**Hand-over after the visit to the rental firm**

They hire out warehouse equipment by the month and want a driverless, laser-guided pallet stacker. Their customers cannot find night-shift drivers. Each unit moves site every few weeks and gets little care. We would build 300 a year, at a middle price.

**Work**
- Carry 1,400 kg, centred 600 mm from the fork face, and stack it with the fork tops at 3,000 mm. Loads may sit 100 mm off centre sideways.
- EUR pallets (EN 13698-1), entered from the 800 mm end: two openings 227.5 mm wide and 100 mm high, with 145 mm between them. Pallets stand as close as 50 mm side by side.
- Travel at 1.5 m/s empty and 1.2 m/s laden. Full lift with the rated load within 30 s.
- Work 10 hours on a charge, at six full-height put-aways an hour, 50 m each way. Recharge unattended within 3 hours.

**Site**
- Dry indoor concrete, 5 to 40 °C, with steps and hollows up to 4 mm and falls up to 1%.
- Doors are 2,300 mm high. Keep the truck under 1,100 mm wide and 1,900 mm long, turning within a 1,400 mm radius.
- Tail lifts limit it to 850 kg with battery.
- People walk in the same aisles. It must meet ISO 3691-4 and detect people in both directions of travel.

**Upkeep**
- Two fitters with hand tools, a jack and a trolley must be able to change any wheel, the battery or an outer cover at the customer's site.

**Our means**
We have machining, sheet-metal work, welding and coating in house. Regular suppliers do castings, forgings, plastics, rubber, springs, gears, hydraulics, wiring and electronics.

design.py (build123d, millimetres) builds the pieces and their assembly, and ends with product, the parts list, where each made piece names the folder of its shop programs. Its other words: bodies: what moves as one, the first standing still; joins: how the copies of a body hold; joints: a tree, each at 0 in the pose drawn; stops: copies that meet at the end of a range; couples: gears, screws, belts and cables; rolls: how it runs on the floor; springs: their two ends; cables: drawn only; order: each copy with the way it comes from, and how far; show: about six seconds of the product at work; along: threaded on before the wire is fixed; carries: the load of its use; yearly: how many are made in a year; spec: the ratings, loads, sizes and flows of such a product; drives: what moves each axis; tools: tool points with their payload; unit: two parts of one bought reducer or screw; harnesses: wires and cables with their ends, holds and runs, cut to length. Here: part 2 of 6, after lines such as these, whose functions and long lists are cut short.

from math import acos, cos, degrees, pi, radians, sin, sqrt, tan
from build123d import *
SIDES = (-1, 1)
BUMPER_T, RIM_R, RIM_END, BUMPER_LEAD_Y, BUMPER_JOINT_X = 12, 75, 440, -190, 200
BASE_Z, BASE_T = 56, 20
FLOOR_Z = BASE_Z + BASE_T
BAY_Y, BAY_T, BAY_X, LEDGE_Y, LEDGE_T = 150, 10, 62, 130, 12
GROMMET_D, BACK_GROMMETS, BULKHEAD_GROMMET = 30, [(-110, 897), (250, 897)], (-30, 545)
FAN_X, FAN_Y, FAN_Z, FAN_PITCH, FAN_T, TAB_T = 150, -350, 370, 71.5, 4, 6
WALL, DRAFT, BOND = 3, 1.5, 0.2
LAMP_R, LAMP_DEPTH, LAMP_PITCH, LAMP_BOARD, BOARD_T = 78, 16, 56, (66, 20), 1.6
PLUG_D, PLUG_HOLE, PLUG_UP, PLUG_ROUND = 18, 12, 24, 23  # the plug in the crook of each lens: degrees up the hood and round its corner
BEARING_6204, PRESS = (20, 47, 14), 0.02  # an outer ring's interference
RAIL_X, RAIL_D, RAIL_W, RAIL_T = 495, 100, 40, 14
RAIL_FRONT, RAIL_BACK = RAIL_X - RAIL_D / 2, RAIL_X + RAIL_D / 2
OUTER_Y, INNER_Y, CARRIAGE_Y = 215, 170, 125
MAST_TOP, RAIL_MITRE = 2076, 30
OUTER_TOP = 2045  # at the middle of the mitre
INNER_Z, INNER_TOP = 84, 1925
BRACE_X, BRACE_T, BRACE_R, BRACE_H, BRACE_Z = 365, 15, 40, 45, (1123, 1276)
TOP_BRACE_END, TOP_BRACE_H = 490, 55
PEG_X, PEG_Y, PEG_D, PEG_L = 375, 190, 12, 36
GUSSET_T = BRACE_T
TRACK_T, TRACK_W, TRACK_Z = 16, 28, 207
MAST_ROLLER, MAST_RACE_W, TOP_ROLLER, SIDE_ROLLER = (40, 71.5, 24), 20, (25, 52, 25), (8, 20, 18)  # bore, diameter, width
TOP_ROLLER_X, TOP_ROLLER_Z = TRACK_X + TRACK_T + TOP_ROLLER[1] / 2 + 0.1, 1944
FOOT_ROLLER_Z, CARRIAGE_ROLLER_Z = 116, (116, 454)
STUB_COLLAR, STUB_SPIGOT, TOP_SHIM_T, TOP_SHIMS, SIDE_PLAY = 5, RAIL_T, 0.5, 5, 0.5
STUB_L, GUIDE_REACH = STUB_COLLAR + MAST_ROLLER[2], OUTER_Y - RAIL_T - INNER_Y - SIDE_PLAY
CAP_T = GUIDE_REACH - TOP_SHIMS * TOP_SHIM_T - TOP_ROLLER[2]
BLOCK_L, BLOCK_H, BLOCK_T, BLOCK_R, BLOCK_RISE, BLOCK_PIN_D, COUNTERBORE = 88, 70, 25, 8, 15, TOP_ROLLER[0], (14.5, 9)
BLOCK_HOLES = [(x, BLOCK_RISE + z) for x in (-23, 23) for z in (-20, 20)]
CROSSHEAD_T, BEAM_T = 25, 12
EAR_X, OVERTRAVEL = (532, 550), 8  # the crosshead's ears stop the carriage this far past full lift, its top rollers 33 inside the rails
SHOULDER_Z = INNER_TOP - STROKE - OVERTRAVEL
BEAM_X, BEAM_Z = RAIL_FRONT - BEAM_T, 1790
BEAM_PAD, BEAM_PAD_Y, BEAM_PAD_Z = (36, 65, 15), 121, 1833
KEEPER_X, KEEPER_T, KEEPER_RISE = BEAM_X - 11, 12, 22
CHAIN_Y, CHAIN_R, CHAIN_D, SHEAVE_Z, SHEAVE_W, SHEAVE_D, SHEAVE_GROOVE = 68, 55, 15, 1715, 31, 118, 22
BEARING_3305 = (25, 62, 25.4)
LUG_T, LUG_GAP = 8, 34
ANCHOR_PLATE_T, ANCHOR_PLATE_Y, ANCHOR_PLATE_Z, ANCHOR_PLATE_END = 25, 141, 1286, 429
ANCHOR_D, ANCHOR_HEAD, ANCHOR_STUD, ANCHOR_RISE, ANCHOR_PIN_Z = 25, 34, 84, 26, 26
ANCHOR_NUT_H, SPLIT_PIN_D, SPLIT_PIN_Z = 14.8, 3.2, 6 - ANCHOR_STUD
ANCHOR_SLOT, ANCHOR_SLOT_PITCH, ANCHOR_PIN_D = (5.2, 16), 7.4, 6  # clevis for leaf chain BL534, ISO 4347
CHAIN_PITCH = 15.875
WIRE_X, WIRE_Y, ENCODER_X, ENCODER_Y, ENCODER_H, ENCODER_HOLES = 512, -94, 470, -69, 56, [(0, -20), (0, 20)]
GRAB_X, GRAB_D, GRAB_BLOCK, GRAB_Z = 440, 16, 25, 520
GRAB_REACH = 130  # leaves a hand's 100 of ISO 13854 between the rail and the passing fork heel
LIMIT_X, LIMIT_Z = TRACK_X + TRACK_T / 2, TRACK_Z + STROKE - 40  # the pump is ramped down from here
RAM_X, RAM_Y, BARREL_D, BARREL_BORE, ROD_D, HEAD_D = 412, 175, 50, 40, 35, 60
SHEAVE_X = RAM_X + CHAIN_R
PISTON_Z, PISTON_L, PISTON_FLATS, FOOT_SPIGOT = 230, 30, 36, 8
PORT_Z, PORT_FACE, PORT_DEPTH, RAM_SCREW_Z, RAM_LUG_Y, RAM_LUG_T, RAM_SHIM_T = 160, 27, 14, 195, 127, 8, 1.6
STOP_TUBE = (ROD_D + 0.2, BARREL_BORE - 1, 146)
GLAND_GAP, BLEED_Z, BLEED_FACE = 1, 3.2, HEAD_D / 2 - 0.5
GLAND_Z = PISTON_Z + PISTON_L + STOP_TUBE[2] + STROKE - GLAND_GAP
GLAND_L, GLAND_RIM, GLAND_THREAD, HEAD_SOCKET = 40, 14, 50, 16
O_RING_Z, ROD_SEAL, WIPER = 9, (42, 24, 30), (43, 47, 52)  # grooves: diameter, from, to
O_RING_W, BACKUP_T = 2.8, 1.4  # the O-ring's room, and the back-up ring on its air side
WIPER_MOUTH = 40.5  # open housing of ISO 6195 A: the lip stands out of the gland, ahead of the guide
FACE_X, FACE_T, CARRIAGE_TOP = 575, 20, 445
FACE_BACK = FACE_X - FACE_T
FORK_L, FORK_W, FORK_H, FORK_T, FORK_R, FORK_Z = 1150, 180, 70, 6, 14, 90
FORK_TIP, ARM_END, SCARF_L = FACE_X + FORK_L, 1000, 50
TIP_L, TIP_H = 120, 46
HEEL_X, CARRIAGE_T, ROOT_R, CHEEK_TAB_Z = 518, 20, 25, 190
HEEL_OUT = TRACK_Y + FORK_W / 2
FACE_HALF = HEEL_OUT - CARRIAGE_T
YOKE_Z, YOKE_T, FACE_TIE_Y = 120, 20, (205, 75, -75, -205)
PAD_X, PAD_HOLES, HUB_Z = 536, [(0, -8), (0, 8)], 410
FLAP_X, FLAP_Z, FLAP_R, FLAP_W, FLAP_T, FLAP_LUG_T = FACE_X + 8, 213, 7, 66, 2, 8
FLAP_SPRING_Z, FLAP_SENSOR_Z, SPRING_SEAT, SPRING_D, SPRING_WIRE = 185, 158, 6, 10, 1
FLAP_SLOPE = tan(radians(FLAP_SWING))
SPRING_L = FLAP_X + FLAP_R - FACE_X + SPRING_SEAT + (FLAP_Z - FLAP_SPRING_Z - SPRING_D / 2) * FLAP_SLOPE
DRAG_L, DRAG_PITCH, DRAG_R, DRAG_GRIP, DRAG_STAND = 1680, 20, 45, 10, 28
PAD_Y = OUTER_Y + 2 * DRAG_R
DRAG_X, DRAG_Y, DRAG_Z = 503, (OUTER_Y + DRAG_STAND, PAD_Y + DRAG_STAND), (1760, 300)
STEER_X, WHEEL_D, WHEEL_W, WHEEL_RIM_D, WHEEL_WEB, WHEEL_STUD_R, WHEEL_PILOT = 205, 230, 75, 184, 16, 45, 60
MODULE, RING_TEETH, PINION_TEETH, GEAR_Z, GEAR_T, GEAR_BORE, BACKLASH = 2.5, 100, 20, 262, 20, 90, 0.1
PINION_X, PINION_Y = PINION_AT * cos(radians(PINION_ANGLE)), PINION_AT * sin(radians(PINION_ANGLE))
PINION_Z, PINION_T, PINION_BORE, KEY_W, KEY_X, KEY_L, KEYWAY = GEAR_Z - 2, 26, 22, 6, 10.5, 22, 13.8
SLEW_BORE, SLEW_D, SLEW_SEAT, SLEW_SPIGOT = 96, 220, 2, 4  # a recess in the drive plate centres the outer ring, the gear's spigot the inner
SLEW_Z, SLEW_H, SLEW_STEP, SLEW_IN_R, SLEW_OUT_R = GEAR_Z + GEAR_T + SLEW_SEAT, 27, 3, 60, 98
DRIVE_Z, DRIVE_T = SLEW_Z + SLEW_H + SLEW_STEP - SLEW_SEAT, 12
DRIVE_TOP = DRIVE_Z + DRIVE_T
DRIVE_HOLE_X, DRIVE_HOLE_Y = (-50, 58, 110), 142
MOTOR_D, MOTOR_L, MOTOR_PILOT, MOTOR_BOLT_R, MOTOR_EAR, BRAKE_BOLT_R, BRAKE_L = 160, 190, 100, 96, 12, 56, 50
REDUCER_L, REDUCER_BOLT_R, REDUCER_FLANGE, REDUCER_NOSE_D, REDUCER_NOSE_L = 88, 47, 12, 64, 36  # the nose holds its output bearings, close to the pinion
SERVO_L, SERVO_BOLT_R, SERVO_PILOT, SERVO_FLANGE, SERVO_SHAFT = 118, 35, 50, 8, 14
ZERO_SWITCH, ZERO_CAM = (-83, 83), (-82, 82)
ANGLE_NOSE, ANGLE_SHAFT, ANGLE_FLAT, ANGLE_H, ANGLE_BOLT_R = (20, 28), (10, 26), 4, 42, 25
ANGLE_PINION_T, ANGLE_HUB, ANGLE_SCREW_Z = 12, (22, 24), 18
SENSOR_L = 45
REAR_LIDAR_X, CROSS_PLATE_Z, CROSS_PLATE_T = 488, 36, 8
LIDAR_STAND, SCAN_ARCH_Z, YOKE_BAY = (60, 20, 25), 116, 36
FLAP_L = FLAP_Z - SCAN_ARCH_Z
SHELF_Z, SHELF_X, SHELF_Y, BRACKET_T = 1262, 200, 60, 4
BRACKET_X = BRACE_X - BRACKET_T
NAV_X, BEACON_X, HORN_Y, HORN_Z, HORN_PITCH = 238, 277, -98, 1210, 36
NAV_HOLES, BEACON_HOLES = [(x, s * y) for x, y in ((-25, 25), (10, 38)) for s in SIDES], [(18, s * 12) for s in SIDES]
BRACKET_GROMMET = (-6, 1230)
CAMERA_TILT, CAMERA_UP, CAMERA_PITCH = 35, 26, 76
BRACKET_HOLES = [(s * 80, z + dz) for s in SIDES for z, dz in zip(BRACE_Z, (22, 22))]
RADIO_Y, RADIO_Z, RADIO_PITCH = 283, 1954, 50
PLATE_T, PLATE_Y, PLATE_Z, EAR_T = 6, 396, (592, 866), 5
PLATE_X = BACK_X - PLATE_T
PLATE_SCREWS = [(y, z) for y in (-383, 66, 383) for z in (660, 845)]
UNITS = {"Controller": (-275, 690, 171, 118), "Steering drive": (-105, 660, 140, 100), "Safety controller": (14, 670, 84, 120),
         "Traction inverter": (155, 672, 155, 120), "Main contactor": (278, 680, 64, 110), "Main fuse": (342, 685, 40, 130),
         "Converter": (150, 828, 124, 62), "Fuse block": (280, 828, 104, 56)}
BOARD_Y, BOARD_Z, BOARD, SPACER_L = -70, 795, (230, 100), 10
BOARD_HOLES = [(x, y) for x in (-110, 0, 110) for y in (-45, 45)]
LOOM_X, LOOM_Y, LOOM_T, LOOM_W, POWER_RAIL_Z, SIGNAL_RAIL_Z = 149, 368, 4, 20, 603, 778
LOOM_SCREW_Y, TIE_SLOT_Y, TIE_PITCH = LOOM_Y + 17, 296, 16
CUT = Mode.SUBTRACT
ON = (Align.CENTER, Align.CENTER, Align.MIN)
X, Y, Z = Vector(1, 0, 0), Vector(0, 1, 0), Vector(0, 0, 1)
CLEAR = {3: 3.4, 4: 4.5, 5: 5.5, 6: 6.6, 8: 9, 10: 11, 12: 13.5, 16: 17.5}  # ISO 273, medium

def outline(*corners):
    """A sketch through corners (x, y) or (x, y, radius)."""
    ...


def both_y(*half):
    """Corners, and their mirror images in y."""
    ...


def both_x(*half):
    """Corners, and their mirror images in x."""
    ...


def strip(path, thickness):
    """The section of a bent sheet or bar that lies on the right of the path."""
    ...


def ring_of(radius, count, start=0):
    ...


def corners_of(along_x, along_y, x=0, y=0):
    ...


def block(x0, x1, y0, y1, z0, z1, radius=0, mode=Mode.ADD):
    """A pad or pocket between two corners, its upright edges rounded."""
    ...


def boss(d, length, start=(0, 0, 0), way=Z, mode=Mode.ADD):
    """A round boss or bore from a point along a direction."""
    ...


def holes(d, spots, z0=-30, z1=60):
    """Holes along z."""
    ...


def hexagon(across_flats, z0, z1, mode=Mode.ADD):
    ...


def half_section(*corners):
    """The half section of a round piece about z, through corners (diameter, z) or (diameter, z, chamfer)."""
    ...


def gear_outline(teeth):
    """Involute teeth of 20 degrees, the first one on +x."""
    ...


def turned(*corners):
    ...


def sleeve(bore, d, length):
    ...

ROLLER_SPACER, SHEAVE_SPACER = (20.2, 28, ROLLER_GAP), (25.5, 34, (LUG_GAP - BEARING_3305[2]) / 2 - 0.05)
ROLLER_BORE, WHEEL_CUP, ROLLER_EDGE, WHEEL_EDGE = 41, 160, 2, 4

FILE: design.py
# ---------------------------------------------------------------- Drive and steering

SLEW_IN_HOLES, SLEW_OUT_HOLES = ring_of(SLEW_IN_R, 8), ring_of(SLEW_OUT_R, 8, 22.5)
MOTOR_HOLES, BRAKE_HOLES, REDUCER_HOLES = ring_of(MOTOR_BOLT_R, 4), ring_of(BRAKE_BOLT_R, 3, 60), ring_of(REDUCER_BOLT_R, 4, 45)
DRIVE_HOLES = [(x, side * DRIVE_HOLE_Y) for side in SIDES for x in DRIVE_HOLE_X]
WHEEL_STUDS, PULSE_HOLES, SERVO_HOLES = ring_of(WHEEL_STUD_R, 5, 90), ring_of(26, 2, 90), ring_of(SERVO_BOLT_R, 4, 45)
ANGLE_HOLES = ring_of(ANGLE_BOLT_R, 2, 45)


def make_drive_plate():
    with BuildPart() as plate:
        block(-148, 130, -BAY_Y - BAY_T, BAY_Y + BAY_T, 0, DRIVE_T, 12)
        holes(MOTOR_PILOT, [(0, 0)])
        holes(SLEW_D, [(0, 0)], 0, SLEW_SEAT)
        holes(CLEAR[8], SLEW_OUT_HOLES)
        holes(8, MOTOR_HOLES)
        holes(CLEAR[10], DRIVE_HOLES)
        holes(12, [ZERO_SWITCH])
        with Locations((PINION_X, PINION_Y)):
            holes(REDUCER_NOSE_D, [(0, 0)])
            holes(6, REDUCER_HOLES)
        with Locations((PINION_X, -PINION_Y)):
            holes(ANGLE_NOSE[0], [(0, 0)])
            holes(4, ANGLE_HOLES)
    return plate.part


GEAR_SEAT_D, GEAR_SPIGOT_D, GEAR_L = 152, SLEW_BORE - 0.04, GEAR_T + SLEW_SEAT + SLEW_SPIGOT


def make_ring_gear():
    seat = GEAR_T + SLEW_SEAT
    with BuildPart() as gear:
        extrude(gear_outline(RING_TEETH), GEAR_T, dir=Z)
        holes(SLEW_BORE, [(0, 0)])
        revolve(half_section((GEAR_BORE, 0, 1), (GEAR_SEAT_D, 0), (GEAR_SEAT_D, seat), (GEAR_SPIGOT_D, seat), (GEAR_SPIGOT_D, GEAR_L, 0.5),
                             (GEAR_BORE, GEAR_L, 0.5)).faces(), Axis.Z)
        holes(CLEAR[8], SLEW_IN_HOLES)
        holes(4, [ZERO_CAM])
    return gear.part


def make_pinion():  # an end screw draws it against the shaft's shoulder
    with BuildPart() as pinion:
        extrude(gear_outline(PINION_TEETH), PINION_T, dir=Z)
        holes(PINION_BORE, [(0, 0)])
        chamfer(pinion.edges().filter_by(GeomType.CIRCLE).group_by(SortBy.LENGTH)[-1], 0.5)
        block(0, KEYWAY, -KEY_W / 2, KEY_W / 2, 0, PINION_T, mode=CUT)  # DIN 6885, 6 x 6
    return pinion.part


def make_encoder_pinion():  # a set screw bears on the shaft's flat
    with BuildPart() as pinion:
        extrude(gear_outline(PINION_TEETH), ANGLE_PINION_T, dir=Z)
        boss(*ANGLE_HUB)
        holes(ANGLE_SHAFT[0], [(0, 0)])
        chamfer(pinion.edges().group_by(Axis.Z)[-1], 0.5)
        boss(4, ANGLE_HUB[0], (0, 0, ANGLE_SCREW_Z), -X, CUT)
    return pinion.part


def make_wheel_rim():
    with BuildPart() as rim:
        revolve(half_section((WHEEL_PILOT, 0, 1), (WHEEL_RIM_D, 0), (WHEEL_RIM_D, WHEEL_W), (WHEEL_CUP, WHEEL_W, 1),
                             (WHEEL_CUP, WHEEL_WEB, 4), (WHEEL_PILOT, WHEEL_WEB, 1)).faces(), Axis.Z)
        holes(CLEAR[12], WHEEL_STUDS)
    return rim.part


def make_wheel_tyre():  # cured onto its blasted and primed rim
    return turned((WHEEL_RIM_D, 0), (WHEEL_D, 0, WHEEL_EDGE), (WHEEL_D, WHEEL_W, WHEEL_EDGE), (WHEEL_RIM_D, WHEEL_W))


# ---------------------------------------------------------------- Outer mast

def rail_section():
    return outline(*both_x((RAIL_D / 2, 0), (RAIL_D / 2, RAIL_W), (RAIL_D / 2 - RAIL_T, RAIL_W), (RAIL_D / 2 - RAIL_T, RAIL_T)))


def web_holes(d, spots, foot):
    for x, z in spots:
        boss(d, 2 * RAIL_T, (x - RAIL_X, -RAIL_T, z - foot), Y, CUT)


def make_near_rail():
    with BuildPart() as rail:
        extrude(rail_section(), MAST_TOP)
        split(bisect_by=Plane((0, 0, OUTER_TOP - FLOOR_Z), z_dir=(tan(radians(RAIL_MITRE)), 0, 1)), keep=Keep.BOTTOM)
        web_holes(BLOCK_PIN_D, [(TOP_ROLLER_X, TOP_ROLLER_Z)], FLOOR_Z)
        web_holes(8, [(TOP_ROLLER_X + x, TOP_ROLLER_Z + z) for x, z in BLOCK_HOLES], FLOOR_Z)
    return rail.part


def make_far_rail():
    with BuildPart() as rail:
        mirror(make_near_rail(), Plane.XZ)
        web_holes(12, [(LIMIT_X, LIMIT_Z)], FLOOR_Z)
        web_holes(5, [(2 * DRAG_X - PAD_X, DRAG_Z[0] + dz) for _, dz in PAD_HOLES], FLOOR_Z)
    return rail.part


def brace_section(end):
    y, r = OUTER_Y + BRACE_T, BRACE_R + BRACE_T
    return strip([(end - BRACE_X, -y), (0, -y, r), (0, y, r), (end - BRACE_X, y)], BRACE_T)


def make_middle_brace():
    with BuildPart() as brace:
        extrude(brace_section(RAIL_BACK), BRACE_H)
        for y, z in BRACKET_HOLES[::2]:
            boss(8, BRACE_T, (0, y, z - BRACE_Z[0]), X, CUT)
    return brace.part


def make_brace_peg():
    with BuildPart() as peg:
        boss(PEG_D, PEG_L)
    return peg.part


def make_top_brace():
    with BuildPart() as brace:
        extrude(brace_section(TOP_BRACE_END), TOP_BRACE_H)
    return brace.part


def make_anchor_plate():
    with BuildPart() as plate:
        extrude(outline(*both_y((BRACE_X + BRACE_T, ANCHOR_PLATE_Y), (ANCHOR_PLATE_END, ANCHOR_PLATE_Y, 4))), ANCHOR_PLATE_T)
        holes(CLEAR[16], [(RAM_X, side * CHAIN_Y) for side in SIDES])
        holes(8, [(RAM_X, side * RAM_LUG_Y) for side in SIDES])
    return plate.part


def make_anchor_rib():  # shares the chains' pull between the two braces
    back = BRACE_X + BRACE_T
    with BuildPart() as rib:
        extrude(outline((back, BRACE_Z[0]), (back + 15, BRACE_Z[0], 4), (ANCHOR_PLATE_END - 5, ANCHOR_PLATE_Z - 25, 20),
                        (ANCHOR_PLATE_END - 5, ANCHOR_PLATE_Z), (back, ANCHOR_PLATE_Z)), GUSSET_T)
    return rib.part


def make_roller_block():
    with BuildPart() as piece:
        block(-BLOCK_L / 2, BLOCK_L / 2, BLOCK_RISE - BLOCK_H / 2, BLOCK_RISE + BLOCK_H / 2, 0, BLOCK_T, BLOCK_R)
        holes(BLOCK_PIN_D, [(0, 0)])
        with Locations(*[(x, y, BLOCK_T) for x, y in BLOCK_HOLES]):
            CounterBoreHole(CLEAR[8] / 2, COUNTERBORE[0] / 2, COUNTERBORE[1], BLOCK_T)
    return piece.part


GRAB_L = BRACE_Z[1] + BRACE_H - GRAB_Z


def make_grab_rail():
    with BuildPart() as rail:
        boss(GRAB_D, GRAB_L)
    return rail.part


def make_grab_block():
    with BuildPart() as piece:
        block(-GRAB_BLOCK / 2, GRAB_BLOCK / 2, -GRAB_BLOCK / 2, GRAB_REACH, 0, BRACE_H)
        holes(GRAB_D + 0.5, [(0, 0)])
    return piece.part


def make_radio_plate():
    with BuildPart() as plate:
        extrude(outline(*both_y((OUTER_Y - RADIO_Y, 39), (43, 39, 4))), TAB_T)
        holes(CLEAR[6], [(10, side * RADIO_PITCH / 2) for side in SIDES])
    return plate.part


# ---------------------------------------------------------------- Inner mast

STUB_D, STUB_HOLE, STUB_FIT, CAP_D = 48, 25, MAST_ROLLER[0] - 0.02, 38
STUB_PILOT, STUB_GROOVE = STUB_HOLE - 0.04, (37.5, STUB_COLLAR + MAST_RACE_W, STUB_COLLAR + MAST_RACE_W + 1.85)  # groove for DIN 471
STUB_POCKET, STUB_POCKET_R, HOLDER_BACK = (28, 22), 4.5, 14
TOP_CAP_SPIGOT, TOP_PIN_RECESS = (12, 14), (11, 8)
TOP_PIN_FIT, TOP_PIN_SEAT, TOP_PIN_L = BLOCK_PIN_D - 0.03, BLOCK_PIN_D + 0.04, RAIL_T + TOP_ROLLER[2]
PIN_HEAD, PIN_FIT, PIN_L = (32, 5), BEARING_3305[0] - 0.02, LUG_GAP + 2 * LUG_T - 3
PIN_NUT, PIN_THREAD, PIN_RELIEF = (24, 32, 7), 11.5, 21.7  # a thin nut, which the carriage's cheek passes


def make_inner_rail():
    with BuildPart() as rail:
        extrude(rail_section(), INNER_TOP + CROSSHEAD_T - INNER_Z)
        web_holes(STUB_HOLE, [(RAIL_X, FOOT_ROLLER_Z)], INNER_Z)
    return rail.part


TRACK_L = INNER_TOP + CROSSHEAD_T + 10 - TRACK_Z


def make_track_bar():  # the hard flange that the top roller runs on, welded over its whole length
    with BuildPart() as bar:
        Box(TRACK_T, TRACK_W, TRACK_L, align=ON)
    return bar.part


def make_foot_tie():
    with BuildPart() as tie:
        block(-146, 146, INNER_Z + 10, INNER_Z + 130, 0, BEAM_T, 4)
    return tie.part


def make_head_beam():
    with BuildPart() as beam:
        extrude(outline(*both_x((28, 1748, 10), (42, BEAM_Z, 10), (INNER_Y - 22, BEAM_Z, 4), (INNER_Y - 22, INNER_TOP))), BEAM_T)
        block(-28, 28, 1850, 1895, 0, BEAM_T, 12, CUT)
    return beam.part


def make_beam_pad():
    wide, high, thick = BEAM_PAD
    with BuildPart() as pad:
        block(-wide / 2, wide / 2, -high / 2, high / 2, 0, thick, 3)
    return pad.part


def make_keeper_lug():  # its screw is set close over the chain, so that a slack chain stays on its sheave
    with BuildPart() as lug:
        extrude(outline(*both_y((-11, 12, 4), (BEAM_X - KEEPER_X, 12))), KEEPER_T)
        holes(8, [(0, 0)])
    return lug.part


def make_crosshead():  # the carriage's cheeks rise past its tongue until their shoulders meet its ears, which also tie the rails' rear flanges
    tongue, flange, (ear, end) = CARRIAGE_Y - CARRIAGE_T - 6, INNER_Y - RAIL_W, EAR_X
    with BuildPart() as head:
        extrude(outline(*both_y((388, RAM_Y + 25, 22), (RAIL_FRONT - 5, RAM_Y + 25, 6), (RAIL_FRONT - 5, INNER_Y + 3, 4), (RAIL_FRONT, INNER_Y - 2),
                                (RAIL_FRONT, tongue, 12), (ear, tongue, 6), (ear, flange), (end, flange))), CROSSHEAD_T)
        holes(CLEAR[12], [(RAM_X, side * RAM_Y) for side in SIDES])
    return head.part


def make_sheave_lug():
    rise, front, r = INNER_TOP - SHEAVE_Z, RAIL_FRONT - SHEAVE_X, 28
    with BuildPart() as lug:
        extrude(outline((-r, -r, r - 1), (r, -r, r - 1), (48, rise), (front, rise), (front, 45), (-r, 20)), LUG_T)
        holes(BEARING_3305[0], [(0, 0)])
    return lug.part


SHEAVE_LIP = ((SHEAVE_W - BEARING_3305[2]) / 2, 55)


def make_sheave():
    flange, tread, seat = (SHEAVE_W - SHEAVE_GROOVE) / 2, 2 * CHAIN_R - CHAIN_D, BEARING_3305[1] - PRESS
    lip, lip_d = SHEAVE_LIP
    return turned((lip_d, 0), (SHEAVE_D, 0, 1), (SHEAVE_D, flange), (tread, flange), (tread, SHEAVE_W - flange), (SHEAVE_D, SHEAVE_W - flange),
                  (SHEAVE_D, SHEAVE_W, 1), (seat, SHEAVE_W, 1), (seat, lip), (lip_d, lip))


def make_sheave_spacer():
    return sleeve(*SHEAVE_SPACER)


def make_sheave_pin():  # its nut clamps lugs, spacers and the bearing's inner ring
    (head, high), end, d = PIN_HEAD, PIN_L + PIN_THREAD, PIN_NUT[0]
    return turned((0, -high), (head, -high, 1), (head, 0), (PIN_FIT, 0), (PIN_FIT, PIN_L - 1), (d, PIN_L), (PIN_RELIEF, PIN_L), (PIN_RELIEF, PIN_L + 3), (d, PIN_L + 3),
                  (d, end, 1), (0, end))


def make_roller_stub():  # its pocket guides a side roller, which a threadlocked screw from behind sets to the rail's web
    (groove, low, high), (x, y) = STUB_GROOVE, STUB_POCKET
    with BuildPart() as stub:
        revolve(half_section((10, -STUB_SPIGOT), (STUB_PILOT, -STUB_SPIGOT, 1), (STUB_PILOT, 0), (STUB_D, 0), (STUB_D, STUB_COLLAR), (STUB_FIT, STUB_COLLAR),
                             (STUB_FIT, low), (groove, low), (groove, high), (STUB_FIT, high), (STUB_FIT, STUB_L, 0.5), (10, STUB_L)).faces(), Axis.Z)
        block(-x / 2, x / 2, -y / 2, y / 2, STUB_COLLAR, STUB_L, STUB_POCKET_R, CUT)
    return stub.part


def make_block_pin():  # pressed into the block, borne by the rail's web, and right through the roller
    (d, deep), (seat, long) = TOP_PIN_RECESS, TOP_CAP_SPIGOT
    return turned((CLEAR[6], long - TOP_PIN_L), (seat, long - TOP_PIN_L), (seat, -TOP_PIN_L), (TOP_PIN_FIT, -TOP_PIN_L, 1), (TOP_PIN_FIT, 0), (TOP_PIN_SEAT, 1.5),
                  (TOP_PIN_SEAT, BLOCK_T), (d, BLOCK_T), (d, BLOCK_T - deep), (CLEAR[6], BLOCK_T - deep))


def make_top_cap():  # holds the top roller against the web, and glides, greased and shimmed, on the inner rail
    d, long = TOP_CAP_SPIGOT
    return turned((6, -long), (d - 0.1, -long, 0.5), (d - 0.1, 0), (CAP_D, 0), (CAP_D, CAP_T, 1), (6, CAP_T))


def make_chain_anchor():
    wide, deep = ANCHOR_SLOT
    with BuildPart() as anchor:
        revolve(half_section((0, -ANCHOR_STUD), (16, -ANCHOR_STUD, 1.5), (16, 0), (ANCHOR_D, 0, 1), (ANCHOR_D, ANCHOR_HEAD, 1), (0, ANCHOR_HEAD)).faces(), Axis.Z)
        with Locations(*[(0, side * ANCHOR_SLOT_PITCH / 2, ANCHOR_HEAD - deep) for side in SIDES]):
            Box(2 * ANCHOR_D, wide, deep, align=ON, mode=CUT)
        boss(ANCHOR_PIN_D, 2 * ANCHOR_D, (0, -ANCHOR_D, ANCHOR_PIN_Z), Y, CUT)
        boss(SPLIT_PIN_D, 2 * ANCHOR_D, (0, -ANCHOR_D, SPLIT_PIN_Z), Y, CUT)
    return anchor.part


# ---------------------------------------------------------------- Rams

FOOT_L = PISTON_Z - FLOOR_Z
BARREL_L, ROD_L, ROD_THREAD = GLAND_Z - PISTON_Z + FOOT_SPIGOT, INNER_TOP - PISTON_Z - PISTON_L, 26
SEAL_LAND, THREAD_RELIEF = 46.2, (14, 18)


def make_ram_foot():
    shoulder, port = FOOT_L - FOOT_SPIGOT, PORT_Z - FLOOR_Z
    with BuildPart() as foot:
        revolve(half_section((0, 0), (HEAD_D, 0, 1), (HEAD_D, shoulder, 1), (BARREL_BORE - 0.2, shoulder), (BARREL_BORE - 0.2, FOOT_L, 1), (0, FOOT_L)).faces(), Axis.Z)
        holes(7, [(0, 0)], port - 8, FOOT_L)
        boss(26, 10, (0, PORT_FACE, port), Y, CUT)  # port M16 x 1.5, ISO 9974
        boss(16, PORT_DEPTH, (0, PORT_FACE, port), -Y, CUT)
        boss(6.5, PORT_FACE, (0, 0, port), Y, CUT)
        for side in SIDES:
            boss(8, 16, (side * HEAD_D / 2, 0, RAM_SCREW_Z - FLOOR_Z), X * -side, CUT)
    return foot.part


def make_ram_barrel():
    with BuildPart() as barrel:
        boss(BARREL_D, BARREL_L)
        boss(BARREL_BORE, BARREL_L, mode=CUT)
    return barrel.part


def make_ram_lug():
    reach = RAM_Y - RAM_LUG_Y
    with BuildPart() as lug:
        extrude(outline(*both_x((16, 10), (16, reach + 13, 10))), RAM_LUG_T)
        holes(BARREL_D + 0.2, [(0, 0)])
        holes(CLEAR[8], [(0, reach)])
    return lug.part


def make_ram_head():
    low, high = THREAD_RELIEF
    with BuildPart() as head:
        revolve(half_section((BARREL_D + 0.2, -HEAD_SOCKET, 0.5), (HEAD_D, -HEAD_SOCKET, 1), (HEAD_D, GLAND_L, 0.5), (GLAND_THREAD, GLAND_L), (GLAND_THREAD, high),
                             (GLAND_THREAD + 0.5, high), (GLAND_THREAD + 0.5, low), (SEAL_LAND, low, 0.8), (SEAL_LAND, 0), (BARREL_D + 0.2, 0)).faces(), Axis.Z)
        boss(10, 2, (0, BLEED_FACE, BLEED_Z), Y, CUT)  # bleeder under the O-ring
        boss(5, 10, (0, BLEED_FACE, BLEED_Z), -Y, CUT)
    return head.part


GLAND_BORE, GLAND_RELIEF, O_RING_GROOVE = ROD_D + 0.1, 47.5, (43, O_RING_Z - O_RING_W / 2, O_RING_Z + O_RING_W / 2 + BACKUP_T)


def make_ram_gland():
    top, thread = GLAND_L + GLAND_RIM, THREAD_RELIEF[1] + 1
    with BuildPart() as gland:
        revolve(half_section((GLAND_BORE, GLAND_GAP, 0.5), (SEAL_LAND - 0.1, GLAND_GAP, 1), (SEAL_LAND - 0.1, thread), (GLAND_THREAD, thread, 1.2), (GLAND_THREAD, GLAND_L - 3),
                             (GLAND_RELIEF, GLAND_L - 3), (GLAND_RELIEF, GLAND_L), (HEAD_D, GLAND_L), (HEAD_D, top, 1), (WIPER_MOUTH, top, 0.5),
                             (WIPER_MOUTH, WIPER[1]), (GLAND_BORE, WIPER[1])).faces(), Axis.Z)
        d, z0, z1 = O_RING_GROOVE
        revolve(half_section((d, z0), (HEAD_D, z0), (HEAD_D, z1), (d, z1)).faces(), Axis.Z, mode=CUT)
        for d, z0, z1 in (ROD_SEAL, WIPER):
            holes(d, [(0, 0)], z0, z1)
        for side in SIDES:  # for a hook spanner
            boss(5.5, 4, (side * HEAD_D / 2, 0, GLAND_L + 6), X * -side, CUT)
    return gland.part


ROD_LEAD = (ROD_D - 1, 3)  # lead-in from under the seals' free bore: diameter, length; ground, as the lathe is too short


def make_ram_rod():
    tip, long = ROD_LEAD
    with BuildPart() as rod:
        revolve(half_section((0, 0), (ROD_D, 0), (ROD_D, ROD_L - long), (tip, ROD_L), (0, ROD_L)).faces(), Axis.Z)
        holes(12, [(0, 0)], 0, ROD_THREAD)
        holes(12, [(0, 0)], ROD_L - ROD_THREAD, ROD_L)
    return rod.part


def make_stop_tube():  # keeps piston and gland apart at full stroke
    return sleeve(*STOP_TUBE)


PISTON_D, PISTON_RECESS = BARREL_BORE - 0.4, (20, 14)


def make_ram_piston():  # only guides the rod: oil passes its flats
    d, deep = PISTON_RECESS
    with BuildPart() as piston:
        revolve(half_section((d, 0), (PISTON_D, 0, 1), (PISTON_D, PISTON_L, 0.5), (CLEAR[12], PISTON_L), (CLEAR[12], deep), (d, deep)).faces(), Axis.Z)
        Box(PISTON_FLATS, BARREL_D, PISTON_L, align=ON, mode=Mode.INTERSECT)
    return piston.part


# ---------------------------------------------------------------- Carriage and forks

def make_face_plate():
    slots = [(CARRIAGE_Y - CARRIAGE_T - 0.3, SCAN_ARCH_Z), (CARRIAGE_Y - CARRIAGE_T - 0.3, CHEEK_TAB_Z + 3, 3), (CARRIAGE_Y, CHEEK_TAB_Z + 3, 3), (CARRIAGE_Y, FORK_Z)]
    with BuildPart() as plate:
        extrude(outline(*both_x(*slots, (FACE_HALF, FORK_Z), (FACE_HALF, CARRIAGE_TOP))), FACE_T)
        block(-75, 75, 270, 390, 0, FACE_T, 20, CUT)
        holes(6, [(y, CARRIAGE_TOP - 9) for y in FACE_TIE_Y])  # for cable ties
        holes(12, [(0, FLAP_SENSOR_Z)])
        holes(11, [(0, FLAP_SPRING_Z)], FACE_T - SPRING_SEAT)
    return plate.part


SCARF = [(ARM_END + SCARF_L, FORK_Z - FORK_H), (ARM_END + SCARF_L, FORK_Z - FORK_H + 8), (ARM_END, FORK_Z - 30), (ARM_END, FORK_Z)]


def fork_arm():
    """The arm of a heel or cheek. It is the side of the fork's root, flush with the channel, so that a pallet slides past."""
    return [*SCARF, (FACE_X, FORK_Z, ROOT_R)]


def make_fork_heel():
    with BuildPart() as heel:
        extrude(outline((HEEL_X, FORK_Z - FORK_H, 26), *fork_arm(), (FACE_X, CARRIAGE_TOP), (HEEL_X, CARRIAGE_TOP, 8)), CARRIAGE_T)
    return heel.part


def make_carriage_cheek():  # one piece from the rollers into the fork
    top, front = CARRIAGE_ROLLER_Z[1] + 33, RAIL_X - 33
    with BuildPart() as cheek:
        extrude(outline((front, FORK_Z + 6, 20), (530, FORK_Z - FORK_H, 26), *fork_arm(), (FACE_X, CHEEK_TAB_Z), (FACE_BACK, CHEEK_TAB_Z, 3),
                        (FACE_BACK, SHOULDER_Z, 3), (RAIL_X + 30, SHOULDER_Z, 5), (RAIL_X + 30, top, 10), (front, top, 10)), CARRIAGE_T)
        holes(STUB_HOLE, [(RAIL_X, z) for z in CARRIAGE_ROLLER_Z])
    return cheek.part


def make_chain_yoke():
    half = CARRIAGE_Y - CARRIAGE_T
    with BuildPart() as yoke:
        block(WIRE_X - 8, FACE_BACK, -half, half, 0, YOKE_T)
        block(RAIL_FRONT, REAR_LIDAR_X + YOKE_BAY, -YOKE_BAY, YOKE_BAY, 0, YOKE_T, 16, CUT)  # it comes down round the rear scanner
        holes(CLEAR[16], [(SHEAVE_X + CHAIN_R, side * CHAIN_Y) for side in SIDES])
        holes(6, [(WIRE_X, WIRE_Y)])
    return yoke.part


PAD = (20, 30, PAD_Y - HEEL_OUT)


def make_heel_pad():  # for the energy chain's bracket and the sensor hub
    with BuildPart() as pad:
        Box(*PAD, align=ON)
        holes(5, PAD_HOLES, PAD[2] - 12)
    return pad.part


def make_fork():
    length, half, r = FORK_TIP - TIP_L - FACE_BACK, FORK_W / 2, FORK_R + FORK_T
    with BuildPart() as fork:
        extrude(Plane.YZ * strip([(-half, -FORK_H), (-half, 0, r), (half, 0, r), (half, -FORK_H)], FORK_T), length, dir=X)
        extrude(Plane.XZ * outline((length - 220, -FORK_H), (length, -FORK_H), (length, -FORK_T - TIP_H)), FORK_W, both=True, mode=CUT)
        arm = outline((0, 0), (0, -FORK_H), *[(x - FACE_BACK, z - FORK_Z) for x, z in SCARF])
        for side in SIDES:  # cut away for the arms; the walls bear on their scarfed ends, and are butt-welded all along
            extrude(Plane.XZ.offset(side * half) * arm, CARRIAGE_T, both=True, mode=CUT)
    return fork.part


CONDUIT_D, CONDUIT_WALL, CONDUIT_L = 10, 1.5, 450
CONDUITS = [(575, FACE_HALF - CONDUIT_D / 2), (1080, FACE_HALF - 1)]  # along the heel's arm, then further out, clear of the leg's cheek


def make_fork_conduit():
    with BuildPart() as conduit:
        boss(CONDUIT_D, CONDUIT_L)
        boss(CONDUIT_D - 2 * CONDUIT_WALL, CONDUIT_L, mode=CUT)
    return conduit.part


# The tip starts at the fork's full width; its strap's square ends leave a V for the butt welds to the side walls
TIP_SLOPE = 21
TIP_GAP = FORK_T * sin(radians(TIP_SLOPE))
TIP_SIDE = [(TIP_GAP, FORK_W / 2), (TIP_L, FORK_W / 2 - (TIP_L - TIP_GAP) * tan(radians(TIP_SLOPE)), FORK_T + 8)]


def make_tip_plate():
    with BuildPart() as plate:
        extrude(outline(*both_y((0, FORK_W / 2), *TIP_SIDE)), FORK_T)
    return plate.part


def make_tip_strap():
    with BuildPart() as strap:
        extrude(strip(both_y(*TIP_SIDE), FORK_T), TIP_H)
        boss(18, FORK_T, (TIP_L, 0, TIP_H / 2), -X, CUT)  # M18 x 1 sensor
    return strap.part


def make_flap_lug():
    back = FACE_X - FLAP_X
    with BuildPart() as lug:
        extrude(outline((back, -FLAP_R), (FLAP_R - 1, -FLAP_R, FLAP_R), (FLAP_R - 1, 1 / FLAP_SLOPE), (FLAP_R - 26 * FLAP_SLOPE, 26, 2), (back, 26)), FLAP_LUG_T)
        holes(6, [(0, 0)])
    return lug.part


def make_pallet_flap():
    back, front, half, top = FACE_X - FLAP_X, FLAP_R + FLAP_T, FLAP_W / 2, 22
    with BuildPart() as flap:
        extrude(Plane.XY.offset(-FLAP_L) * strip(both_y((back, half), (front, half, 2 * FLAP_T)), FLAP_T), FLAP_L + top)
        extrude(Plane.XZ * outline((back, -50), (back + 3, top), (back, top)), FLAP_W, both=True, mode=CUT)
        boss(6.5, FLAP_W, (0, -half, 0), Y, CUT)
    return flap.part


def make_flap_spring():
    with BuildPart() as spring:
        boss(SPRING_D, SPRING_L)
        boss(SPRING_D - 2 * SPRING_WIRE, SPRING_L, mode=CUT)
    return spring.part

# ---------------------------------------------------------------- Electrical plate and boards

def unit_holes(name):
    """A unit's screws, at two opposite corners or, on the larger ones, at all four."""
    _, _, wide, high = UNITS[name]
    spots = corners_of(wide - 12, high - 12)
    return spots if wide > 130 else spots[::3]


def make_electrical_plate():
    with BuildPart() as plate:
        block(-PLATE_Y, PLATE_Y, *PLATE_Z, 0, PLATE_T, 8)
        holes(CLEAR[4], PLATE_SCREWS)
        holes(4, [(y - u, z + v) for name, (y, z, _, _) in UNITS.items() for u, v in unit_holes(name)])
        holes(4, [(side * LOOM_SCREW_Y, z) for side in SIDES for z in (POWER_RAIL_Z, SIGNAL_RAIL_Z)])
        holes(3, [(BOARD_Y - u, BOARD_Z + v) for u, v in BOARD_HOLES])
    return plate.part


def make_loom_rail():
    high, foot = PLATE_X - LOOM_X, LOOM_SCREW_Y + 8
    path = both_x((-foot, LOOM_T), (-LOOM_Y, LOOM_T, 1.5 * LOOM_T), (-LOOM_Y, high, 2.5 * LOOM_T))
    with BuildPart() as rail:
        extrude(Plane.XZ * strip(path, LOOM_T), LOOM_W / 2, both=True)
        holes(CLEAR[4], [(side * LOOM_SCREW_Y, 0) for side in SIDES])
        with Locations(*[(side * TIE_SLOT_Y, 0, high) for side in SIDES]), GridLocations(TIE_PITCH, 0, 7, 1):
            Box(5, 7, 4 * LOOM_T, mode=CUT)
    return rail.part


def bare_board(size, spots):
    with BuildPart() as board:
        with BuildSketch():
            Rectangle(*size)
        extrude(amount=BOARD_T)
        holes(3.2, spots)
    return board.part


LAMP_HOLES = [(side * LAMP_PITCH / 2, 0) for side in SIDES]
AUX, CAN, BOARD_ROW = "+24V_AUX", ["CANH", "CANL"], 35
# The interface board's sockets: what each serves, its place along the board, its row, its nets from pin 1, and its housing.
# Only J3 and J4, whose pins are alike, share a housing.
BOARD_SOCKETS = {
    "J1": ("supply", -95, 1, ["+24V", "GND"], "VH2"), "J2": ("controller", 97, -1, ["+24V_CTL", "GND", *CAN], "MicroFit4"),
    "J3": ("inverter", -97, -1, ["SAFE_B", "GND", *CAN], "MiniFit4"), "J4": ("steering", 16, -1, ["SAFE_B", "GND", *CAN], "MiniFit4"),
    "J5": ("battery", -61, -1, ["WAKE", "WAKE_BACK", *CAN], "XA4"), "J6": ("height", 37, -1, [AUX, "GND", *CAN], "XH4"),
    "J7": ("safety supply", -43, -1, ["+24V_REL", "GND", *CAN], "NanoFit4"), "J8": ("lowering valve", 77, -1, ["SAFE_B", "VALVE"], "MiniFit2"),
    "J9": ("enable", -79, -1, ["SAFE_B", "GND"], "MicroFit2"), "J10": ("near lamp, fan", 57, -1, [AUX, "LOW_LAMP", AUX, "FAN"], "PH4"),
    "J11": ("far lamp", -11, -1, [AUX, "LOW_LAMP"], "PH2"), "J12": ("carriage", -70, 1, [AUX, "TIP_NEAR", "GND", "TIP_FAR", "FLAP"], "XH5"),
    "J13": ("top limit", -48, 1, [AUX, "GND", "TOP"], "XH3"), "J14": ("steering zero", -26, -1, [AUX, "GND", "ZERO"], "XA3"),
    "J15": ("horn, beacon", 40, 1, [AUX, "HORN", AUX, "BEACON"], "XH6"),
    "J16": ("hood", -20, 1, [AUX, "KEY", AUX, "START", AUX, "PAUSE", AUX, "TOP_LAMP", AUX, "TOP_LAMP"], "XH10"),
    "J17": ("power button", 97, 1, ["WAKE", "WAKE_BACK"], "XH2"),
}


def make_interface_board():
    return bare_board(BOARD, BOARD_HOLES)


def make_lamp_board():
    return bare_board(LAMP_BOARD, LAMP_HOLES)


# ---------------------------------------------------------------- Sensor bracket

def make_bracket_plate():
    low, high = BRACE_Z[0], BRACE_Z[1] + BRACE_H
    with BuildPart() as plate:
        extrude(outline((-95, low, 5), (95, low, 5), (95, high, 5), (-95, high, 5), (-95, HORN_Z + 32), (HORN_Y - 20, HORN_Z + 24, 8),
                        (HORN_Y - 20, HORN_Z - 24, 8), (-95, HORN_Z - 32)), BRACKET_T)
        holes(CLEAR[8], BRACKET_HOLES)
        holes(GROMMET_D, [BRACKET_GROMMET])
        holes(CLEAR[4], [(HORN_Y, HORN_Z + side * HORN_PITCH / 2) for side in SIDES])
    return plate.part


SHELF_HOLE = (333, -15)


def make_sensor_shelf():
    deep, lip, r = 85, 24, 2 * BRACKET_T
    with BuildPart() as shelf:
        extrude(Plane.YZ.offset(SHELF_X) * strip(both_x((-SHELF_Y, -deep), (-SHELF_Y, BRACKET_T, r)), BRACKET_T), BRACKET_X - SHELF_X, dir=X)
        extrude(Plane.XZ * outline((SHELF_X, -lip), (300, -lip, 10), (335, -deep), (SHELF_X, -deep)), SHELF_Y, both=True, mode=CUT)
        holes(CLEAR[5], [(NAV_X + x, y) for x, y in NAV_HOLES], -1)
        holes(CLEAR[4], [(BEACON_X + x, y) for x, y in BEACON_HOLES], -1)
        holes(GROMMET_D, [SHELF_HOLE], -1)
    return shelf.part


def make_camera_tab():
    with BuildPart() as tab:
        extrude(outline(*both_x((45, -CAMERA_UP), (45, 16, 5))), BRACKET_T)
        holes(4, [(side * CAMERA_PITCH / 2, 0) for side in SIDES])
    return tab.part


# ---------------------------------------------------------------- Standard parts

CAP_HEADS = {3: (5.5, 2.5), 4: (7, 3), 5: (8.5, 4), 6: (10, 5), 8: (13, 6), 10: (16, 8), 12: (18, 10)}


def make_cap_screw(d, length):  # ISO 4762
    head, key = CAP_HEADS[d]
    with BuildPart() as screw:
        revolve(half_section((0, -length), (d, -length, 0.4), (d, 0), (head, 0), (head, d, d / 10), (0, d)).faces(), Axis.Z)
        hexagon(key, 0.45 * d, d, CUT)
    return screw.part


def make_button_screw(length, d=5):  # ISO 7380
    (head, key), high = {5: (9.5, 3), 8: (14, 5)}[d], 0.55 * d
    with BuildPart() as screw:
        revolve(half_section((0, -length), (d, -length, 0.5), (d, 0), (head, 0), (head, 0.1 * d), (0.8 * head, 0.36 * d), (0.8 * d, high), (0, high)).faces(), Axis.Z)
        hexagon(key, 0.4 * high, d, CUT)
    return screw.part


def make_sunk_screw(d, length):  # ISO 10642
    with BuildPart() as screw:
        revolve(half_section((0, -length), (d, -length, 0.6), (d, -0.62 * d), (2.24 * d, 0), (0, 0)).faces(), Axis.Z)
        hexagon(d - 2, -0.44 * d, 0, CUT)
    return screw.part


def make_hex_screw(d, length, across_flats, high):  # ISO 4017
    with BuildPart() as screw:
        revolve(half_section((0, -length), (d, -length, 0.6), (d, 0), (0, 0)).faces(), Axis.Z)
        hexagon(across_flats, 0, high)
    return screw.part


def make_set_screw(d, length):  # ISO 4026
    with BuildPart() as screw:
        revolve(half_section((0, -length), (d, -length, 0.6), (d, 0), (0, 0)).faces(), Axis.Z)
        hexagon(d / 2, -0.4 * length, 0, CUT)
    return screw.part


def make_tapping_screw():
    return turned((0, -9.5), (0.6, -9.5), (2.9, -7.2), (2.9, 0), (5.5, 0), (5.5, 2.4, 1), (0, 2.4))


def make_nut(d, across_flats, high):
    with BuildPart() as nut:
        hexagon(across_flats, 0, high)
        holes(d, [(0, 0)])
    return nut.part


def make_ring(bore, d, high):
    return turned((bore, 0), (d, 0), (d, high), (bore, high))


CLIP_Z = ANCHOR_D + 0.4


def make_anchor_pin():
    d, end = ANCHOR_PIN_D - 0.06, CLIP_Z + 2.5
    return turned((0, -2), (9, -2, 0.5), (9, 0), (d, 0), (d, CLIP_Z), (5, CLIP_Z), (5, CLIP_Z + 0.75), (d, CLIP_Z + 0.75), (d, end, 0.5), (0, end))


def make_anchor_clip():  # DIN 6799
    with BuildPart() as clip:
        boss(11, 0.7)
        holes(5, [(0, 0)])
        block(0, 6, -2.05, 2.05, 0, 1, mode=CUT)
    return clip.part


def make_chain_end():  # the inner links that the anchor's pin takes, and the first outer link
    wide = ANCHOR_SLOT[0] - 0.3
    with BuildPart() as links:
        for y in (-ANCHOR_SLOT_PITCH / 2, ANCHOR_SLOT_PITCH / 2):
            with BuildSketch(Plane.XZ.offset(y)), Locations((0, CHAIN_PITCH / 2)):
                SlotCenterToCenter(CHAIN_PITCH, CHAIN_D, rotation=90)
            extrude(amount=wide / 2, both=True)
        boss(CHAIN_D - 1, 20, (0, -10, CHAIN_PITCH), Y)
        boss(ANCHOR_PIN_D, 20, (0, -10, 0), Y, CUT)
    return links.part


def make_split_pin():  # ISO 1234, its legs opened
    half = [(7.5, -20), (0.8, -17.4), (0.8, -0.4), (2.4, 1.2), (2.4, 4.2)]
    with BuildPart() as pin:
        with BuildLine(Plane.YZ) as path:
            FilletPolyline(*both_x(*half), radius=1.6)
        with BuildSketch(path.wire() ^ 0):
            Circle(1.45 / 2)
        sweep(path=path.wire())
    return pin.part


def make_roller_circlip():  # DIN 471
    with BuildPart() as clip:
        boss(46, 1.75, (0, 1, 0))
        holes(STUB_GROOVE[0], [(0, 0)])
        block(-3, 3, -25, 0, 0, 2, mode=CUT)
    return clip.part


def make_hood_plug():
    stem, barb = PLUG_HOLE - 0.2, -WALL - 0.5
    with BuildPart() as plug:
        revolve(half_section((0, 0), (stem - 2, 0), (stem - 2, -8), (stem - 0.6, -8), (PLUG_HOLE + 0.7, barb), (stem, barb), (stem, 0), (PLUG_D, 0), (PLUG_D, 1),
                             (0.6 * PLUG_D, 3), (0, 3.5)).faces(), Axis.Z)
        with Locations((0, 0, -8)), PolarLocations(0, 3):
            Box(PLUG_D, 2, 8, align=ON, mode=CUT)
    return plug.part


def make_spring_pin(d, length):  # ISO 8752
    with BuildPart() as pin:
        revolve(half_section((0.6 * d, 0), (d, 0, 0.1 * d), (d, length, 0.1 * d), (0.6 * d, length)).faces(), Axis.Z)
        block(0, d / 2, -0.3, 0.3, 0, length, mode=CUT)
    return pin.part


def raceway(size):
    return size[0] + 0.32 * (size[1] - size[0])


def make_inner_ring(size):
    return make_ring(size[0], raceway(size), size[2])


def make_outer_ring(size):
    _, d, wide = size
    bore, seal = raceway(size) + 0.1, d - 7
    return turned((bore, 0.3), (seal, 0.3), (seal, 0), (d, 0, 0.6), (d, wide, 0.6), (seal, wide), (seal, wide - 0.3), (bore, wide - 0.3))


def make_side_roller_holder():
    (x, y), (axle, d, wide) = [size / 2 - 0.05 for size in STUB_POCKET], SIDE_ROLLER
    with BuildPart() as holder:
        block(-x, x, -y, y, -HOLDER_BACK, 7, STUB_POCKET_R)
        block(-wide / 2 - 0.1, wide / 2 + 0.1, -y, y, -d / 2 - 0.5, 7, mode=CUT)
        boss(axle, 2 * x, (-x, 0, 0), X)
    return holder.part


def make_side_roller():
    axle, d, wide = SIDE_ROLLER
    return turned((axle + 0.05, -wide / 2), (d, -wide / 2, 0.5), (d, wide / 2, 0.5), (axle + 0.05, wide / 2))


def make_top_roller():
    _, d, wide = TOP_ROLLER
    return turned((38.1, 0.5), (d, 0.5, 1), (d, wide - 0.5, 1), (38.1, wide - 0.5))


def make_o_ring():
    with BuildPart() as ring:
        Torus(O_RING_GROOVE[0] / 2 + 1, 1)
    return ring.part


def make_backup_ring():  # ISO 3601-4, type T2: a scarf cut lets it open over the gland's spigot
    bore = O_RING_GROOVE[0]
    with BuildPart() as ring:
        boss(SEAL_LAND, BACKUP_T)
        holes(bore, [(0, 0)])
        with Locations(Pos(bore / 2, 0, BACKUP_T / 2) * Rot(30, 0, 0)):
            Box(8, 8, 0.2, mode=CUT)
    return ring.part


def make_rod_wiper():
    d, low, high = WIPER
    heel, neck = high - low - 0.2, WIPER_MOUTH - 0.5
    return turned((ROD_D + 1.5, 0), (d, 0), (d, heel), (neck, heel), (neck, 7), (ROD_D + 0.6, 9), (ROD_D - 0.8, 9), (ROD_D + 1.5, heel))


def make_key(wide, length):  # DIN 6885 B
    with BuildPart() as key:
        Box(wide, wide, length, align=ON)
    return key.part


MOTOR_KEY_W, MOTOR_KEY_X = 6, 9.5
MOTOR_KEY, BRAKE_KEY = (GEAR_Z + 15 - DRIVE_TOP, 25), (MOTOR_L + 6, 10)  # where each starts on the rotor, and its length


def motor_keyway(start, length):
    block(MOTOR_KEY_X - MOTOR_KEY_W / 2, MOTOR_KEY_X + MOTOR_KEY_W / 2 + 0.3, -MOTOR_KEY_W / 2, MOTOR_KEY_W / 2, start, start + length, mode=CUT)


def make_board_spacer():
    with BuildPart() as spacer:
        hexagon(5.5, 0, SPACER_L)
        boss(3, 5, way=-Z)
        holes(3, [(0, 0)], 3, SPACER_L)
    return spacer.part


def make_grommet(sheet):
    return turned((24, -2), (33, -2, 1), (33, 0), (GROMMET_D, 0), (GROMMET_D, sheet), (33, sheet), (33, sheet + 2, 1), (24, sheet + 2))


def make_tie_mount():
    with BuildPart() as mount:
        block(-9, 9, -9, 9, 0, 1.2)
        block(-4, 4, -4, 4, 1.2, 4)
        block(-2.2, 2.2, -4, 4, 1.2, 2.8, mode=CUT)
    return mount.part


# ---------------------------------------------------------------- Bought units

# Each unit's sockets, studs and leads in its own frame: kind, place, the way out, and the row of pins or the stud's axis
SOCKETS = {
    "Controller": {"nav": ("M12 8", (-50, 65, 24), Y, X), "camera": ("M12 8", (-22, 65, 24), Y, X), "radio": ("M12 8", (6, 65, 24), Y, X),
                   "display": ("M8 4", (32, 65, 24), Y, X), "pendant": ("M8 4", (56, 65, 24), Y, X),
                   "near": ("M12 8", (20, -30, 46), Z, X), "rear": ("M12 8", (-20, -30, 46), Z, X), "far": ("M12 8", (-60, -30, 46), Z, X),
                   "bus": ("Micro-Fit 2x2", (-50, 25, 46), Z, X), "audio": ("Micro-Fit 2x1", (-15, 25, 46), Z, X),
                   "service": ("JST PH 4", (20, 25, 46), Z, X)},
    "Steering drive": {"supply": ("XT90", (-45, -22, 44), Z, X), "motor": ("MR60", (35, -22, 44), Z, X),
                       "encoder": ("Micro-Fit 2x2", (-5, -22, 44), Z, X), "bus": ("Mini-Fit 2x2", (20, 22, 44), Z, X)},
    "Safety controller": {name: (f"pluggable 3.81 {pins}", (26 * column, 19 * row, 66), Z, X) for name, pins, column, row in (
        ("stops", 4, -1, 2), ("enable", 2, 0, 2), ("supply", 4, 1, 2), ("contactor", 4, -1, 1), ("hold", 2, 0, 1), ("edge", 5, 1, 1), ("near", 4, 1, 0),
        ("speed", 4, -1, 0), ("angle", 4, 0, -1), ("height", 4, 1, -1), ("brake", 4, -1, -1), ("far", 4, 0, -2), ("rear", 4, 1, -2))},
    "Traction inverter": {**{name: ("ring M8", (x, -36, 55), -Y, Z) for name, x in (("u", 56), ("v", 28), ("w", 0), ("minus", -28))},
                          "plus": ("ring M8", (-56, -10, 55), -X, Z), "pump": ("ring M8", (-4, -6, 55), X, Z),
                          "steering plus": ("ring M8", (-56, -10, 59), Y, Z), "steering minus": ("ring M8", (-28, -36, 59), Y, Z),
                          "bus": ("Mini-Fit 2x2", (10, 30, 61), Z, X), "motor": ("Mini-Fit 2x3", (50, 30, 61), Z, X)},
    "Main contactor": {"in": ("ring M8", (0, 24, 60), Y, Z), "out": ("ring M8", (0, -18, 60), X, Z), "pump": ("ring M8", (0, -18, 64), -Y, Z),
                       "coil": ("Micro-Fit 2x2", (21, 6, 66), Z, Y)},
    "Main fuse": {"in": ("ring M8", (0, -30, 40), -Y, Z), "out": ("ring M8", (0, 30, 40), Y, Z)},
    "Converter": {"in": ("Mini-Fit 2x1", (-35, 0, 42), Z, X), "out": ("JST VH 2", (35, 0, 42), Z, X)},
    "Fuse block": {"aux": ("XT30", (-36, 0, 42), Z, Y), "steering": ("ring M8", (-13, 0, 36), -Y, Z), "main": ("ring M8", (13, 0, 36), -Y, Z),
                   "converter": ("Mini-Fit 2x1", (36, 0, 42), Z, Y)},
    "Battery": {"main": ("SB175", (-99, -9, 306), Z, Y), "charge": ("SB175", (-99, 65, 306), Z, Y),
                "aux": ("XT30", (-132, -62, 421), Z, X), "bus": ("JST XA 4", (-132, -92, 421), Z, Y)},
    "Charge contacts": {"plus": ("ring M8", (0, 22, -18), X, -Z), "minus": ("ring M8", (0, -22, -18), X, -Z)},
    "Drive motor": {name: ("ring M8", (-40, y, 150), Z, -X) for name, y in (("u", 96), ("v", 124), ("w", 152))},
    "Brake": {"coil": ("lead", (-30, 40, BRAKE_L), Z, X)},
    "Motor encoder": {"lead": ("lead", (-13, 7, 22), Z, Y), "speed": ("lead", (-13, -7, 22), Z, Y)},
    "Steering servo": {"motor": ("lead", (0, -14, SERVO_L), Z, X), "encoder": ("lead", (0, 14, SERVO_L), Z, X)},
    "Pump motor": {"plus": ("ring M8", (-62, 0, 150), Z, -X), "minus": ("ring M8", (-62, 44, 150), Z, -X)},
    "Valve block": {"valve": ("Mini-Fit 2x1", (-100, -25, 24), Z, X), "hold": ("Micro-Fit 2x1", (-40, -90, 24), Z, X)},
    "Fan": {"plug": ("JST XH 2", (-25, 46, 12), Y, X)},
    "Bumper": {"plug": ("Micro-Fit 2x1", (14, BUMPER_LEAD_Y, BASE_T + 4), X, Y)},
    "Lidar": {"lead": ("lead", (4, -30, 11), -Y, X), "safety": ("lead", (-4, -30, 11), -Y, X)},
    "Navigation lidar": {"plug": ("M12 8", (56, 0, 25), X, Y)},
    "Camera": {"lead": ("lead", (20, -15, 12), -Y, X)},
    "Beacon": {"plug": ("Micro-Fit 2x1", (30, 0, 22), X, Y)},
    "Horn": {"lead": ("lead", (0, -30, 18), -Y, X)},
    "Radio": {"plug": ("M12 8", (25, -45, 12), -Y, X)},
    "Height encoder": {"lead": ("lead", (-30, 15, 14), -X, Y), "safety": ("lead", (-30, 3, 14), -X, Y)},
    "Steering encoder": {"lead": ("lead", (0, 0, ANGLE_H), Z, X)},
    "Proximity switch": {"lead": ("lead", (0, 0, SENSOR_L), Z, X)},
    "Tip sensor": {"plug": ("M8 3", (0, 0, SENSOR_L), Z, X)},
    "Sensor hub": {"trunk": ("M12 5", (PAD_X - DRAG_X, -31, DRAG_STAND), -Y, X),
                   **{name: ("M8 3", (x, 31, z), Y, X) for name, x, z in (("far", 10, 10), ("flap", -8, 10), ("near", -8, 28))}},
    "Stop button": {"plug": ("Micro-Fit 2x2", (0, 0, -38), -Z, X)},
    "Key switch": {"plug": ("JST XH 2", (0, 0, -32), -Z, X)},
    "Power button": {"plug": ("Micro-Fit 2x1", (0, 0, -26), -Z, X)},
    "Push button": {"plug": ("JST XH 2", (0, 0, -26), -Z, X)},
    "Panel socket": {"plug": ("Micro-Fit 2x2", (0, 0, -22), -Z, X)},
    "Display": {"plug": ("Micro-Fit 2x2", (40, 0, -24), -Z, X)},
    "Speaker": {"plug": ("JST XH 2", (0, 0, 24), Z, X)},
}
HOUSINGS = {"SB175": (58, 30, 70), "XT90": (23, 13, 7), "MR60": (24, 11, 7), **{f"pluggable 3.81 {n}": (4 * n + 3, 13, 7) for n in (2, 4, 5)},
            "Mini-Fit 2x3": (17, 12, 7), "Mini-Fit 2x2": (12, 12, 7)}


def sockets(name):
    """A unit's socket housings and terminal studs."""
    for kind, at, out, row in SOCKETS[name].values():
        if kind.startswith("ring"):
            boss(8, 12, at, row)
        elif kind.startswith(("M12", "M8")):
            boss(int(kind.split()[0][1:]), 8, at, -out)
        elif kind != "lead":
            with Locations(Plane(at, x_dir=row, z_dir=-out)):
                Box(*HOUSINGS.get(kind, (10, 9, 7)), align=ON)
